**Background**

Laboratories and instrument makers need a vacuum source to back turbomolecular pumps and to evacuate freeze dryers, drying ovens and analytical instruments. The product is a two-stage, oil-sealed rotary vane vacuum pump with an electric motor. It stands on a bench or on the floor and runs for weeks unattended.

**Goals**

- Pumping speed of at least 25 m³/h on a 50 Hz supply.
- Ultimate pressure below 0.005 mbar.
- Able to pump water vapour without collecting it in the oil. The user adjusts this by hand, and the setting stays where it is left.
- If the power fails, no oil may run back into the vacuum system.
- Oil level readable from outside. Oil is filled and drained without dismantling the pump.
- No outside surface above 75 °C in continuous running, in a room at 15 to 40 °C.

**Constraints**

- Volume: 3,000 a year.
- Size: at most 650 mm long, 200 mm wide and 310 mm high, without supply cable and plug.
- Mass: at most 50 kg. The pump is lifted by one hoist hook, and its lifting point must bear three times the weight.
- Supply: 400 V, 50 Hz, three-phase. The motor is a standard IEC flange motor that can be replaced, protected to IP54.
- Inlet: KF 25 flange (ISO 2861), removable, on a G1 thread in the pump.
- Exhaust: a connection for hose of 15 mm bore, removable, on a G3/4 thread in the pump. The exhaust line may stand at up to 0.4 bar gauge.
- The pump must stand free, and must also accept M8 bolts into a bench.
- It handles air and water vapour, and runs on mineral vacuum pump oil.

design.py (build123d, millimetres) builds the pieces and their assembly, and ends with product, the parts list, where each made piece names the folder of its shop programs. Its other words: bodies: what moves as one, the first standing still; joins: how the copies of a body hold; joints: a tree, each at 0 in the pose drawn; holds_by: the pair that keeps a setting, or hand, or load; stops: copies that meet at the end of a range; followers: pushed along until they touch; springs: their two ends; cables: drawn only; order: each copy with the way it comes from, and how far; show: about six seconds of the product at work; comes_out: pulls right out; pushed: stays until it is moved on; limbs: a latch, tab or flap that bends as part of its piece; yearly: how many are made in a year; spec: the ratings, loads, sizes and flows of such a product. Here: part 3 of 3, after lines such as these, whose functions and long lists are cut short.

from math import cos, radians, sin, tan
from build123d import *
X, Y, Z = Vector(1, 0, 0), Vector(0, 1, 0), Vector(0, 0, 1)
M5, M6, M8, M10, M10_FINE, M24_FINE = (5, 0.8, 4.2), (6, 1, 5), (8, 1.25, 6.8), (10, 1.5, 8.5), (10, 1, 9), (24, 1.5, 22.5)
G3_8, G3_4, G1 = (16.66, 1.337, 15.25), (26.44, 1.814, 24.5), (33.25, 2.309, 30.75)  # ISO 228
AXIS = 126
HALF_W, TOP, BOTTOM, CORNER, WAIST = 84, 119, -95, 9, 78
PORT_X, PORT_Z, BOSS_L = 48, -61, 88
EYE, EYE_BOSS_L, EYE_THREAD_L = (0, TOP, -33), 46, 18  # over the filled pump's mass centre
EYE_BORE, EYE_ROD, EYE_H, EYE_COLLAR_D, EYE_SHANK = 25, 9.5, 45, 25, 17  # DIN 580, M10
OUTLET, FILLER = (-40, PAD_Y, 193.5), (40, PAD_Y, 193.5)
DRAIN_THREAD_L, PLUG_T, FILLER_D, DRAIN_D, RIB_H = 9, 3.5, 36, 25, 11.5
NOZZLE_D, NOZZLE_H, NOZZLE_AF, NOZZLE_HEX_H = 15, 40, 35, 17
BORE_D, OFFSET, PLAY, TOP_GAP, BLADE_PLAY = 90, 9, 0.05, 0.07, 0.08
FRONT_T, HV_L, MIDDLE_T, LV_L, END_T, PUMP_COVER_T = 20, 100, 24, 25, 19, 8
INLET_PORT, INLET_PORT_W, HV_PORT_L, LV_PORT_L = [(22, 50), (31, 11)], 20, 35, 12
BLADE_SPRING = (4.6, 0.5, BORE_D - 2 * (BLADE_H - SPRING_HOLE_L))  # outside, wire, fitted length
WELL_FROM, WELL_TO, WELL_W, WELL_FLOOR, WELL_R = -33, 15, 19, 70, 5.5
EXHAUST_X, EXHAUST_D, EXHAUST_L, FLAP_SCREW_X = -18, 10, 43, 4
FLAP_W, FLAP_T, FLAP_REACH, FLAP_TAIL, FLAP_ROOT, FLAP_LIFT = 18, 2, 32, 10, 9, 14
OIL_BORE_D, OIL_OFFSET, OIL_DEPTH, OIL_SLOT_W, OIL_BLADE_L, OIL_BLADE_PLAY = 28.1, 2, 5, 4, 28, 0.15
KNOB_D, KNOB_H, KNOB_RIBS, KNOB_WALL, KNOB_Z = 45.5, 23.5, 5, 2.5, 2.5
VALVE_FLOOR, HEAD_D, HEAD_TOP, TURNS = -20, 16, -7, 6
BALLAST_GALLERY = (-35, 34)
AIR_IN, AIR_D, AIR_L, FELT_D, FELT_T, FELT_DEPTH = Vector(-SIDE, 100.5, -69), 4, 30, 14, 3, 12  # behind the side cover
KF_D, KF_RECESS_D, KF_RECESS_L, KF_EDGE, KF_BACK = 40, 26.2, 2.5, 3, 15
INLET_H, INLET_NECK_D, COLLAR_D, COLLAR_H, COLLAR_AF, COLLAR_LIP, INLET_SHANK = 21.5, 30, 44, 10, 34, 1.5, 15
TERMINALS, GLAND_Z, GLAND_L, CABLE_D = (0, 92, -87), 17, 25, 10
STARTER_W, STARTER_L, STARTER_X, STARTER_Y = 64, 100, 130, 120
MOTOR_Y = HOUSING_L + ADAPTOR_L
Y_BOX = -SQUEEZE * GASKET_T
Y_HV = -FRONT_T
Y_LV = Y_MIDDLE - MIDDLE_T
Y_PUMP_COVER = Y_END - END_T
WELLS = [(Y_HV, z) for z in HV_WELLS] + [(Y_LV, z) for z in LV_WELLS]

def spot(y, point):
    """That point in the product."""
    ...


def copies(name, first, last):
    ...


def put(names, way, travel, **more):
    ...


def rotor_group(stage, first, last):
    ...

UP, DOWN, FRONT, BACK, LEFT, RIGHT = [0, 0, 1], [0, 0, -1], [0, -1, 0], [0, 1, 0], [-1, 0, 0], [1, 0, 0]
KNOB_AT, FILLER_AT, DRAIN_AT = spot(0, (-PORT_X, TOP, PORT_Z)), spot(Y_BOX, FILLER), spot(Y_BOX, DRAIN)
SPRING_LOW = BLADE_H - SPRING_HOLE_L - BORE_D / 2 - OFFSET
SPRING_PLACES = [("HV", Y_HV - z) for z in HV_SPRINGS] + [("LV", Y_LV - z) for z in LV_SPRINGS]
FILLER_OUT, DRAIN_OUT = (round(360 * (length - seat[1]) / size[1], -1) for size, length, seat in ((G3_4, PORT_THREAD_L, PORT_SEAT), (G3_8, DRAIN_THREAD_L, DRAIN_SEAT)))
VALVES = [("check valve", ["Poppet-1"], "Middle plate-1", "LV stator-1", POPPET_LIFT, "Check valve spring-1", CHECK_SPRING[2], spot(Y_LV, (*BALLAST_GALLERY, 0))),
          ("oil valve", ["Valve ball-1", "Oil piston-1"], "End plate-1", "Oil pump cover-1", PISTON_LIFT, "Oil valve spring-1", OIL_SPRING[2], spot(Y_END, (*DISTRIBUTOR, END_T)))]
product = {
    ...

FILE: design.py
    "joints": [
        {"name": "shaft", "type": "hinge", "on": "frame", "moves": "shaft", "at": [0, Y_HV, AXIS], "axis": BACK},
        *[{"name": f"{stage} blade {k}", "type": "slide", "on": "shaft", "moves": f"{stage} blade {k}", "at": [0, y, AXIS], "axis": way, "range": stroke}
          for stage, y in (("HV", Y_HV - HV_L / 2), ("LV", Y_LV - LV_L / 2)) for k, way, stroke in ((1, UP, [0, 2 * OFFSET]), (2, DOWN, [-2 * OFFSET, 0]))],
        {"name": "oil blade", "type": "slide", "on": "shaft", "moves": "oil blade", "at": [0, Y_PUMP_COVER + OIL_DEPTH / 2, AXIS], "axis": UP, "range": [0, 2 * OIL_OFFSET]},
        {"name": "ballast", "type": "screw", "on": "frame", "moves": "ballast", "at": KNOB_AT, "axis": UP, "pitch": M10_FINE[1], "range": [0, 360 * TURNS], "holds_by": ["Spindle O-ring-1", "Ballast bush-1"]},
        {"name": "filler", "type": "screw", "on": "frame", "moves": "filler", "at": FILLER_AT, "axis": UP, "pitch": G3_4[1], "range": [0, FILLER_OUT], "comes_out": True, "holds_by": ["Port O-ring-2", "Filler plug-1"]},
        {"name": "drain", "type": "screw", "on": "frame", "moves": "drain", "at": DRAIN_AT, "axis": FRONT, "pitch": G3_8[1], "range": [0, DRAIN_OUT], "comes_out": True, "holds_by": ["Drain O-ring-1", "Drain plug-1"]},
        *[{"name": name, "type": "slide", "on": "frame", "moves": name, "at": rest, "axis": FRONT, "range": [0, lift], "holds_by": "load"} for name, _, _, _, lift, _, _, rest in VALVES],
    ],
    "stops": [
        {"joint": "ballast", "at": 0, "between": ["Ballast spindle-1", "Housing-1"]},
        {"joint": "ballast", "at": 360 * TURNS, "between": ["Ballast spindle-1", "Ballast bush-1"]},
        {"joint": "filler", "at": 0, "between": ["Filler plug-1", "Oil box-1"]},
        {"joint": "drain", "at": 0, "between": ["Drain plug-1", "Oil box-1"]},
        *[{"joint": name, "at": end, "between": pair} for name, valve, seat, stop, lift, *_ in VALVES for end, pair in ((0, [valve[0], seat]), (lift, [valve[-1], stop]))],
        *[{"joint": f"flap {k}", "at": FLAP_LIFT, "between": [f"Flap-{k}", f"Flap clamp-{k}"]} for k in (1, 2, 3)],
    ],
    "followers": [
        *[{"joint": f"{stage} blade {k}", "between": [f"{stage} blade-{k}", f"{stage} stator-1"], "toward": 1} for stage in ("HV", "LV") for k in (1, 2)],
        {"joint": "oil blade", "between": ["Oil blade-1", "End plate-1"], "pushed": True},
    ],
    "limbs": [{"name": f"flap {k}", "of": f"Flap-{k}", "box": [[-FLAP_REACH - 1, -FLAP_W, -1], [-FLAP_ROOT, FLAP_W, FLAP_T + 1]],
               "at": spot(y, (FLAP_SCREW_X - FLAP_ROOT, WELL_FLOOR + FLAP_T, z)), "axis": BACK, "range": [0, FLAP_LIFT]} for k, (y, z) in enumerate(WELLS, 1)],
    "springs": [
        *[{"copy": f"Blade spring-{k}", "from": [f"{stage} blade 2", [0, y, AXIS + SPRING_LOW]], "to": [f"{stage} blade 1", [0, y, AXIS + SPRING_LOW + BLADE_SPRING[2]]]} for k, (stage, y) in enumerate(SPRING_PLACES, 1)],
        *[{"copy": coil, "from": [name, list(Vector(rest) + Y * length)], "to": ["frame", rest]} for name, *_, coil, length, rest in VALVES],
    ],
    "cables": [{"d": CABLE_D, "finish": "black rubber", "through": [  # three phases and earth
        ["frame", spot(MOTOR_Y, Vector(TERMINALS) + Vector(52, GLAND_Z, 0)), RIGHT],
        ["frame", spot(MOTOR_Y, Vector(TERMINALS) + Vector(80, GLAND_Z, 0)), RIGHT],
        ["frame", [STARTER_X, MOTOR_Y + 85, AXIS], DOWN],
        ["frame", [STARTER_X, STARTER_Y + GLAND_L + 5, STARTER_W / 2], FRONT],
        ["frame", [STARTER_X, STARTER_Y, STARTER_W / 2], FRONT]]}],
    "order": [
        {"put": ["Housing-1"]},
        put("Shaft seal-2", FRONT, 40),
        put(copies("Duct O-ring", 1, 2), FRONT, 10),
        rotor_group("HV", 1, 3),
        rotor_group("LV", 4, 5),
        {"group": "HV stator", "steps": [{"put": ["HV stator-1"]}, put("Stage O-ring-1", BACK, 10), put("Stage O-ring-2", FRONT, 10)]},
        {"group": "LV stator", "steps": [{"put": ["LV stator-1"]}, put(["Stage O-ring-3", "Oil jet-1"], BACK, 15), put("Stage O-ring-4", FRONT, 10)]},
        {"group": "end plate", "steps": [{"put": ["End plate-1"]}, put("Tail seal-1", BACK, 15), put("Tail snap ring-1", BACK, 10)]},
        {"group": "oil piston", "steps": [{"put": ["Oil piston-1"]}, put("Valve ball-1", BACK, 10)]},
        {"group": "pump cover", "steps": [{"put": ["Oil pump cover-1"]}, put("Oil strainer-1", FRONT, 10)]},
        {"group": "cartridge", "steps": [
            {"put": ["Front plate-1"]},
            put("Shaft seal-1", BACK, 20),
            put("@HV rotor", FRONT, 110),
            put(copies("Dowel", 1, 2), FRONT, 130),
            put("@HV stator", FRONT, 130),
            put(copies("Dowel", 3, 4), FRONT, 30),
            put("Middle plate-1", FRONT, 30),
            put("Poppet-1", FRONT, 20),
            put("Check valve spring-1", FRONT, 20),
            put(copies("Dowel", 5, 6), FRONT, 20),
            put("@LV rotor", FRONT, 30),
            put("@LV stator", FRONT, 60),
            put(copies("Dowel", 7, 8), FRONT, 40),
            put("@end plate", FRONT, 30),
            put(copies("Tie screw", 1, 4), FRONT, 190),
            put("Oil blade-1", FRONT, 20),
            put("@oil piston", FRONT, 20),
            put("Oil valve spring-1", FRONT, 20),
            put("@pump cover", FRONT, 20),
            put(copies("Pump cover screw", 1, 4), FRONT, 20),
            *[put(copies(name, 1, 3), UP, 70) for name in ("Flap", "Flap spacer", "Flap clamp", "Flap screw")]]},
        put("@cartridge", FRONT, 90),
        put(copies("Mounting screw", 1, 2), FRONT, 220),
        {"put": ["Mounting screw-3"], "path": [[0, -40, 0], [0, 0, 50]]},
        put("Baffle-1", UP, 60),
        put(copies("Short screw", 3, 4), UP, 70),
        {"put": ["Key-1"], "path": [[0, 0, 8], [0, 80, 0]]},
        put("Fan-1", BACK, 90),
        put("Coupling hub-1", BACK, 80),
        {"put": ["Set screw-1"], "path": [[0, 0, 16], [0, 60, 0]]},
        put("Cushion-1", BACK, 40),
        put("Fan shroud-1", BACK, 70),
        put(copies("Short screw", 5, 8), BACK, 70),
        *[put(name, LEFT, 20) for name in ("Ballast felt-1", "Ballast felt-2", "Ballast mesh-1", "Ballast circlip-1")],
        put(copies("Frame dowel", 1, 2), BACK, 20),
        {"group": "motor", "steps": [
            {"put": ["Motor-1", "Motor shaft-1"]},
            put("Motor adaptor-1", FRONT, 50),
            put(copies("Motor screw", 1, 4), FRONT, 50),
            {"put": ["Key-2"], "path": [[0, 0, -8], [0, -50, 0]]},
            put("Coupling hub-2", FRONT, 40),
            put("Set screw-2", DOWN, 100)]},
        put("@motor", BACK, 60),
        {"put": copies("Adaptor screw", 1, 2), "path": [[0, 34, 0], [-40, 0, 0]]},
        {"put": copies("Adaptor screw", 3, 4), "path": [[0, 34, 0], [40, 0, 0]]},
        put("Gasket-1", FRONT, 210),
        {"group": "oil box", "steps": [
            {"put": ["Oil box-1"]},
            *[put(name, FRONT, 20) for name in ("Glass seal-1", "Sight glass-1", "Glass seal-2", "Bezel-1")],
            put(copies("Short screw", 1, 2), FRONT, 30)]},
        put("@oil box", FRONT, 230),
        put(copies("Washer", 1, 4), FRONT, 220),
        put(copies("Box screw", 1, 4), FRONT, 250),
        put("Lifting eye-1", UP, 40),
        put("Needle O-ring-1", UP, 60),
        {"group": "ballast valve", "steps": [{"put": ["Ballast spindle-1"]}, put("Spindle O-ring-1", UP, 40), put("Ballast bush-1", UP, 40)]},
        put("@ballast valve", UP, 70),
        put("Ballast knob-1", UP, 40),
        *[put(name, UP, 70) for name in ("Inlet filter-1", "Inlet circlip-1", "Inlet O-ring-1", "Inlet adaptor-1")],
        put(copies("Port O-ring", 1, 2), UP, 50),
        put(["Nozzle-1", "Filler plug-1"], UP, 60),
        put("Drain O-ring-1", FRONT, 20),
        put("Drain plug-1", FRONT, 30),
        put("Side cover-1", LEFT, 20),
        put(copies("Cover screw", 1, 2), LEFT, 20),
        put("Side cover-2", RIGHT, 20),
        put(copies("Cover screw", 3, 4), RIGHT, 20),
        put(copies("Runner", 1, 2), DOWN, 30),
        put(copies("Runner screw", 1, 4), DOWN, 40),
        put(copies("Foot", 1, 4), DOWN, 15),
        put("Starter plug-1", RIGHT, 30),
    ],
    "show": [
        {"move": {"ballast": 360 * TURNS}, "seconds": 1.5},
        {"move": {"shaft": 1440}, "seconds": 3.5, "steady": True},
        {"move": {"ballast": 0}, "seconds": 1.5},
    ],
    "spec": {
        "size": [174, 589, 290], "ip": 54,  # of the pump, without its plug
        "grams": 42000, "volts": 400, "watts": 750, "rpm": 1440,
        "mates": [["Inlet adaptor-1", "KF 25"], ["Housing-1", "G1"], ["Oil box-1", "G3/4"]],
        "wetted": [f"{name}-1" for name in ("Inlet adaptor", "Inlet filter", "Inlet circlip", "Inlet O-ring", "Housing", "Duct O-ring", "Stage O-ring", "Gasket", "Front plate", "HV stator", "HV rotor", "HV blade",
                                            "Middle plate", "LV stator", "LV rotor", "LV blade", "End plate", "Flap", "Baffle", "Oil box", "Nozzle")],
        "meets": ["water"], "range_c": [13, 65],
        "loads": [{"joint": "shaft", "newton_metres": 5}, {"in": "Oil box-1", "bar": 0.5}, {"on": "Lifting eye-1", "newtons": 430, "way": UP, "at": spot(0, (0, TOP + EYE_H - EYE_ROD, EYE[2]))}],
        "flows": [
            {"of": "air", "bar": 1, "in": spot(0, (PORT_X, TOP + INLET_H - 5, PORT_Z)), "out": spot(Y_HV, (26, 36, HV_PORT_L / 2)), "bore": 18},  # inlet to first stage
            {"of": "air", "bar": 1, "in": spot(Y_HV, (-40, -OFFSET, HV_L / 2)), "out": spot(Y_LV, (40, -OFFSET, LV_L / 2)), "bore": 10},  # first stage to second
            {"of": "air", "bar": 0.5, "in": spot(Y_LV, (-40, -OFFSET, LV_L / 2)), "out": spot(Y_BOX, Vector(OUTLET) + Y * (NOZZLE_H - 5)), "open": {"flap 3": FLAP_LIFT}, "shut": {"flap 3": 0}},  # exhaust
            {"of": "air", "bar": 1, "in": spot(0, AIR_IN + Y + X * (FELT_DEPTH + 3)), "out": spot(Y_HV, (*BALLAST_GALLERY, HV_L)), "open": {"ballast": 360 * TURNS}, "shut": {"ballast": 0}, "bore": 3},  # gas ballast, from behind the felts to the check valve
        ],
        "acts": [
            {"act": "unscrew the oil filler plug", "joint": "filler", "from": 0, "to": FILLER_OUT, "grip": "Filler plug-1", "at": [*FILLER_AT[:2], FILLER_AT[2] + PLUG_T + RIB_H / 2], "hold": "Oil box-1",
             "by": [["Port O-ring-2", "Filler plug-1"]], "curve": [[0, 700], [15, 450], [100, 20], [FILLER_OUT, 10]], "source": "worked"},
            {"act": "screw the oil filler plug in", "joint": "filler", "from": FILLER_OUT, "to": 0, "grip": "Filler plug-1", "at": [*FILLER_AT[:2], FILLER_AT[2] + PLUG_T + RIB_H / 2], "hold": "Oil box-1",
             "by": [["Port O-ring-2", "Filler plug-1"]], "curve": [[FILLER_OUT, 10], [100, 20], [15, 450], [0, 1000]], "source": "worked"},
            {"act": "lay the centring ring and the hose's flange on the inlet", "mate": "KF 25", "grip": "Inlet adaptor-1", "at": spot(0, (PORT_X, TOP + INLET_H, PORT_Z)), "hold": "Housing-1",
             "by": ["the centring ring's O-ring"], "curve": [[0, 0], [2, 1], [KF_RECESS_L, 10]], "source": "worked"},
            {"act": "hose on barb", "mate": "hose of 15 bore", "grip": "Nozzle-1", "at": spot(Y_BOX, Vector(OUTLET) + Y * NOZZLE_H), "hold": "Oil box-1",
             "by": ["the hose's stretch"], "curve": [[0, 0], [3, 15], [NOZZLE_H - NOZZLE_HEX_H, 40]], "source": "worked"},
            {"act": "open the gas ballast", "joint": "ballast", "from": 0, "to": 360 * TURNS, "grip": "Ballast knob-1", "at": [KNOB_AT[0] - KNOB_D / 2, KNOB_AT[1], KNOB_AT[2] + KNOB_H * 2 / 3], "hold": "Housing-1",
             "by": [["Spindle O-ring-1", "Ballast bush-1"], ["Needle O-ring-1", "Ballast spindle-1"]], "curve": [[0, 250], [20, 140], [150, 70], [2150, 70], [360 * TURNS, 200]], "source": "six turns by the manual; torque worked"},
            {"act": "close the gas ballast", "joint": "ballast", "from": 360 * TURNS, "to": 0, "grip": "Ballast knob-1", "at": [KNOB_AT[0] - KNOB_D / 2, KNOB_AT[1], KNOB_AT[2] + KNOB_H * 2 / 3], "hold": "Housing-1",
             "by": [["Spindle O-ring-1", "Ballast bush-1"], ["Needle O-ring-1", "Ballast spindle-1"]], "curve": [[360 * TURNS, 70], [150, 70], [20, 140], [0, 350]], "source": "six turns by the manual; torque worked"},
            {"act": "unscrew the oil drain plug", "joint": "drain", "from": 0, "to": DRAIN_OUT, "grip": "Drain plug-1", "at": [0, DRAIN_AT[1] - PLUG_T - RIB_H / 2, DRAIN_AT[2]], "hold": "Oil box-1",
             "by": [["Drain O-ring-1", "Drain plug-1"]], "curve": [[0, 400], [15, 200], [110, 10], [DRAIN_OUT, 5]], "source": "worked"},
            {"act": "screw the oil drain plug in", "joint": "drain", "from": DRAIN_OUT, "to": 0, "grip": "Drain plug-1", "at": [0, DRAIN_AT[1] - PLUG_T - RIB_H / 2, DRAIN_AT[2]], "hold": "Oil box-1",
             "by": [["Drain O-ring-1", "Drain plug-1"]], "curve": [[DRAIN_OUT, 5], [110, 10], [15, 200], [0, 600]], "source": "worked"},
        ],
    },
}
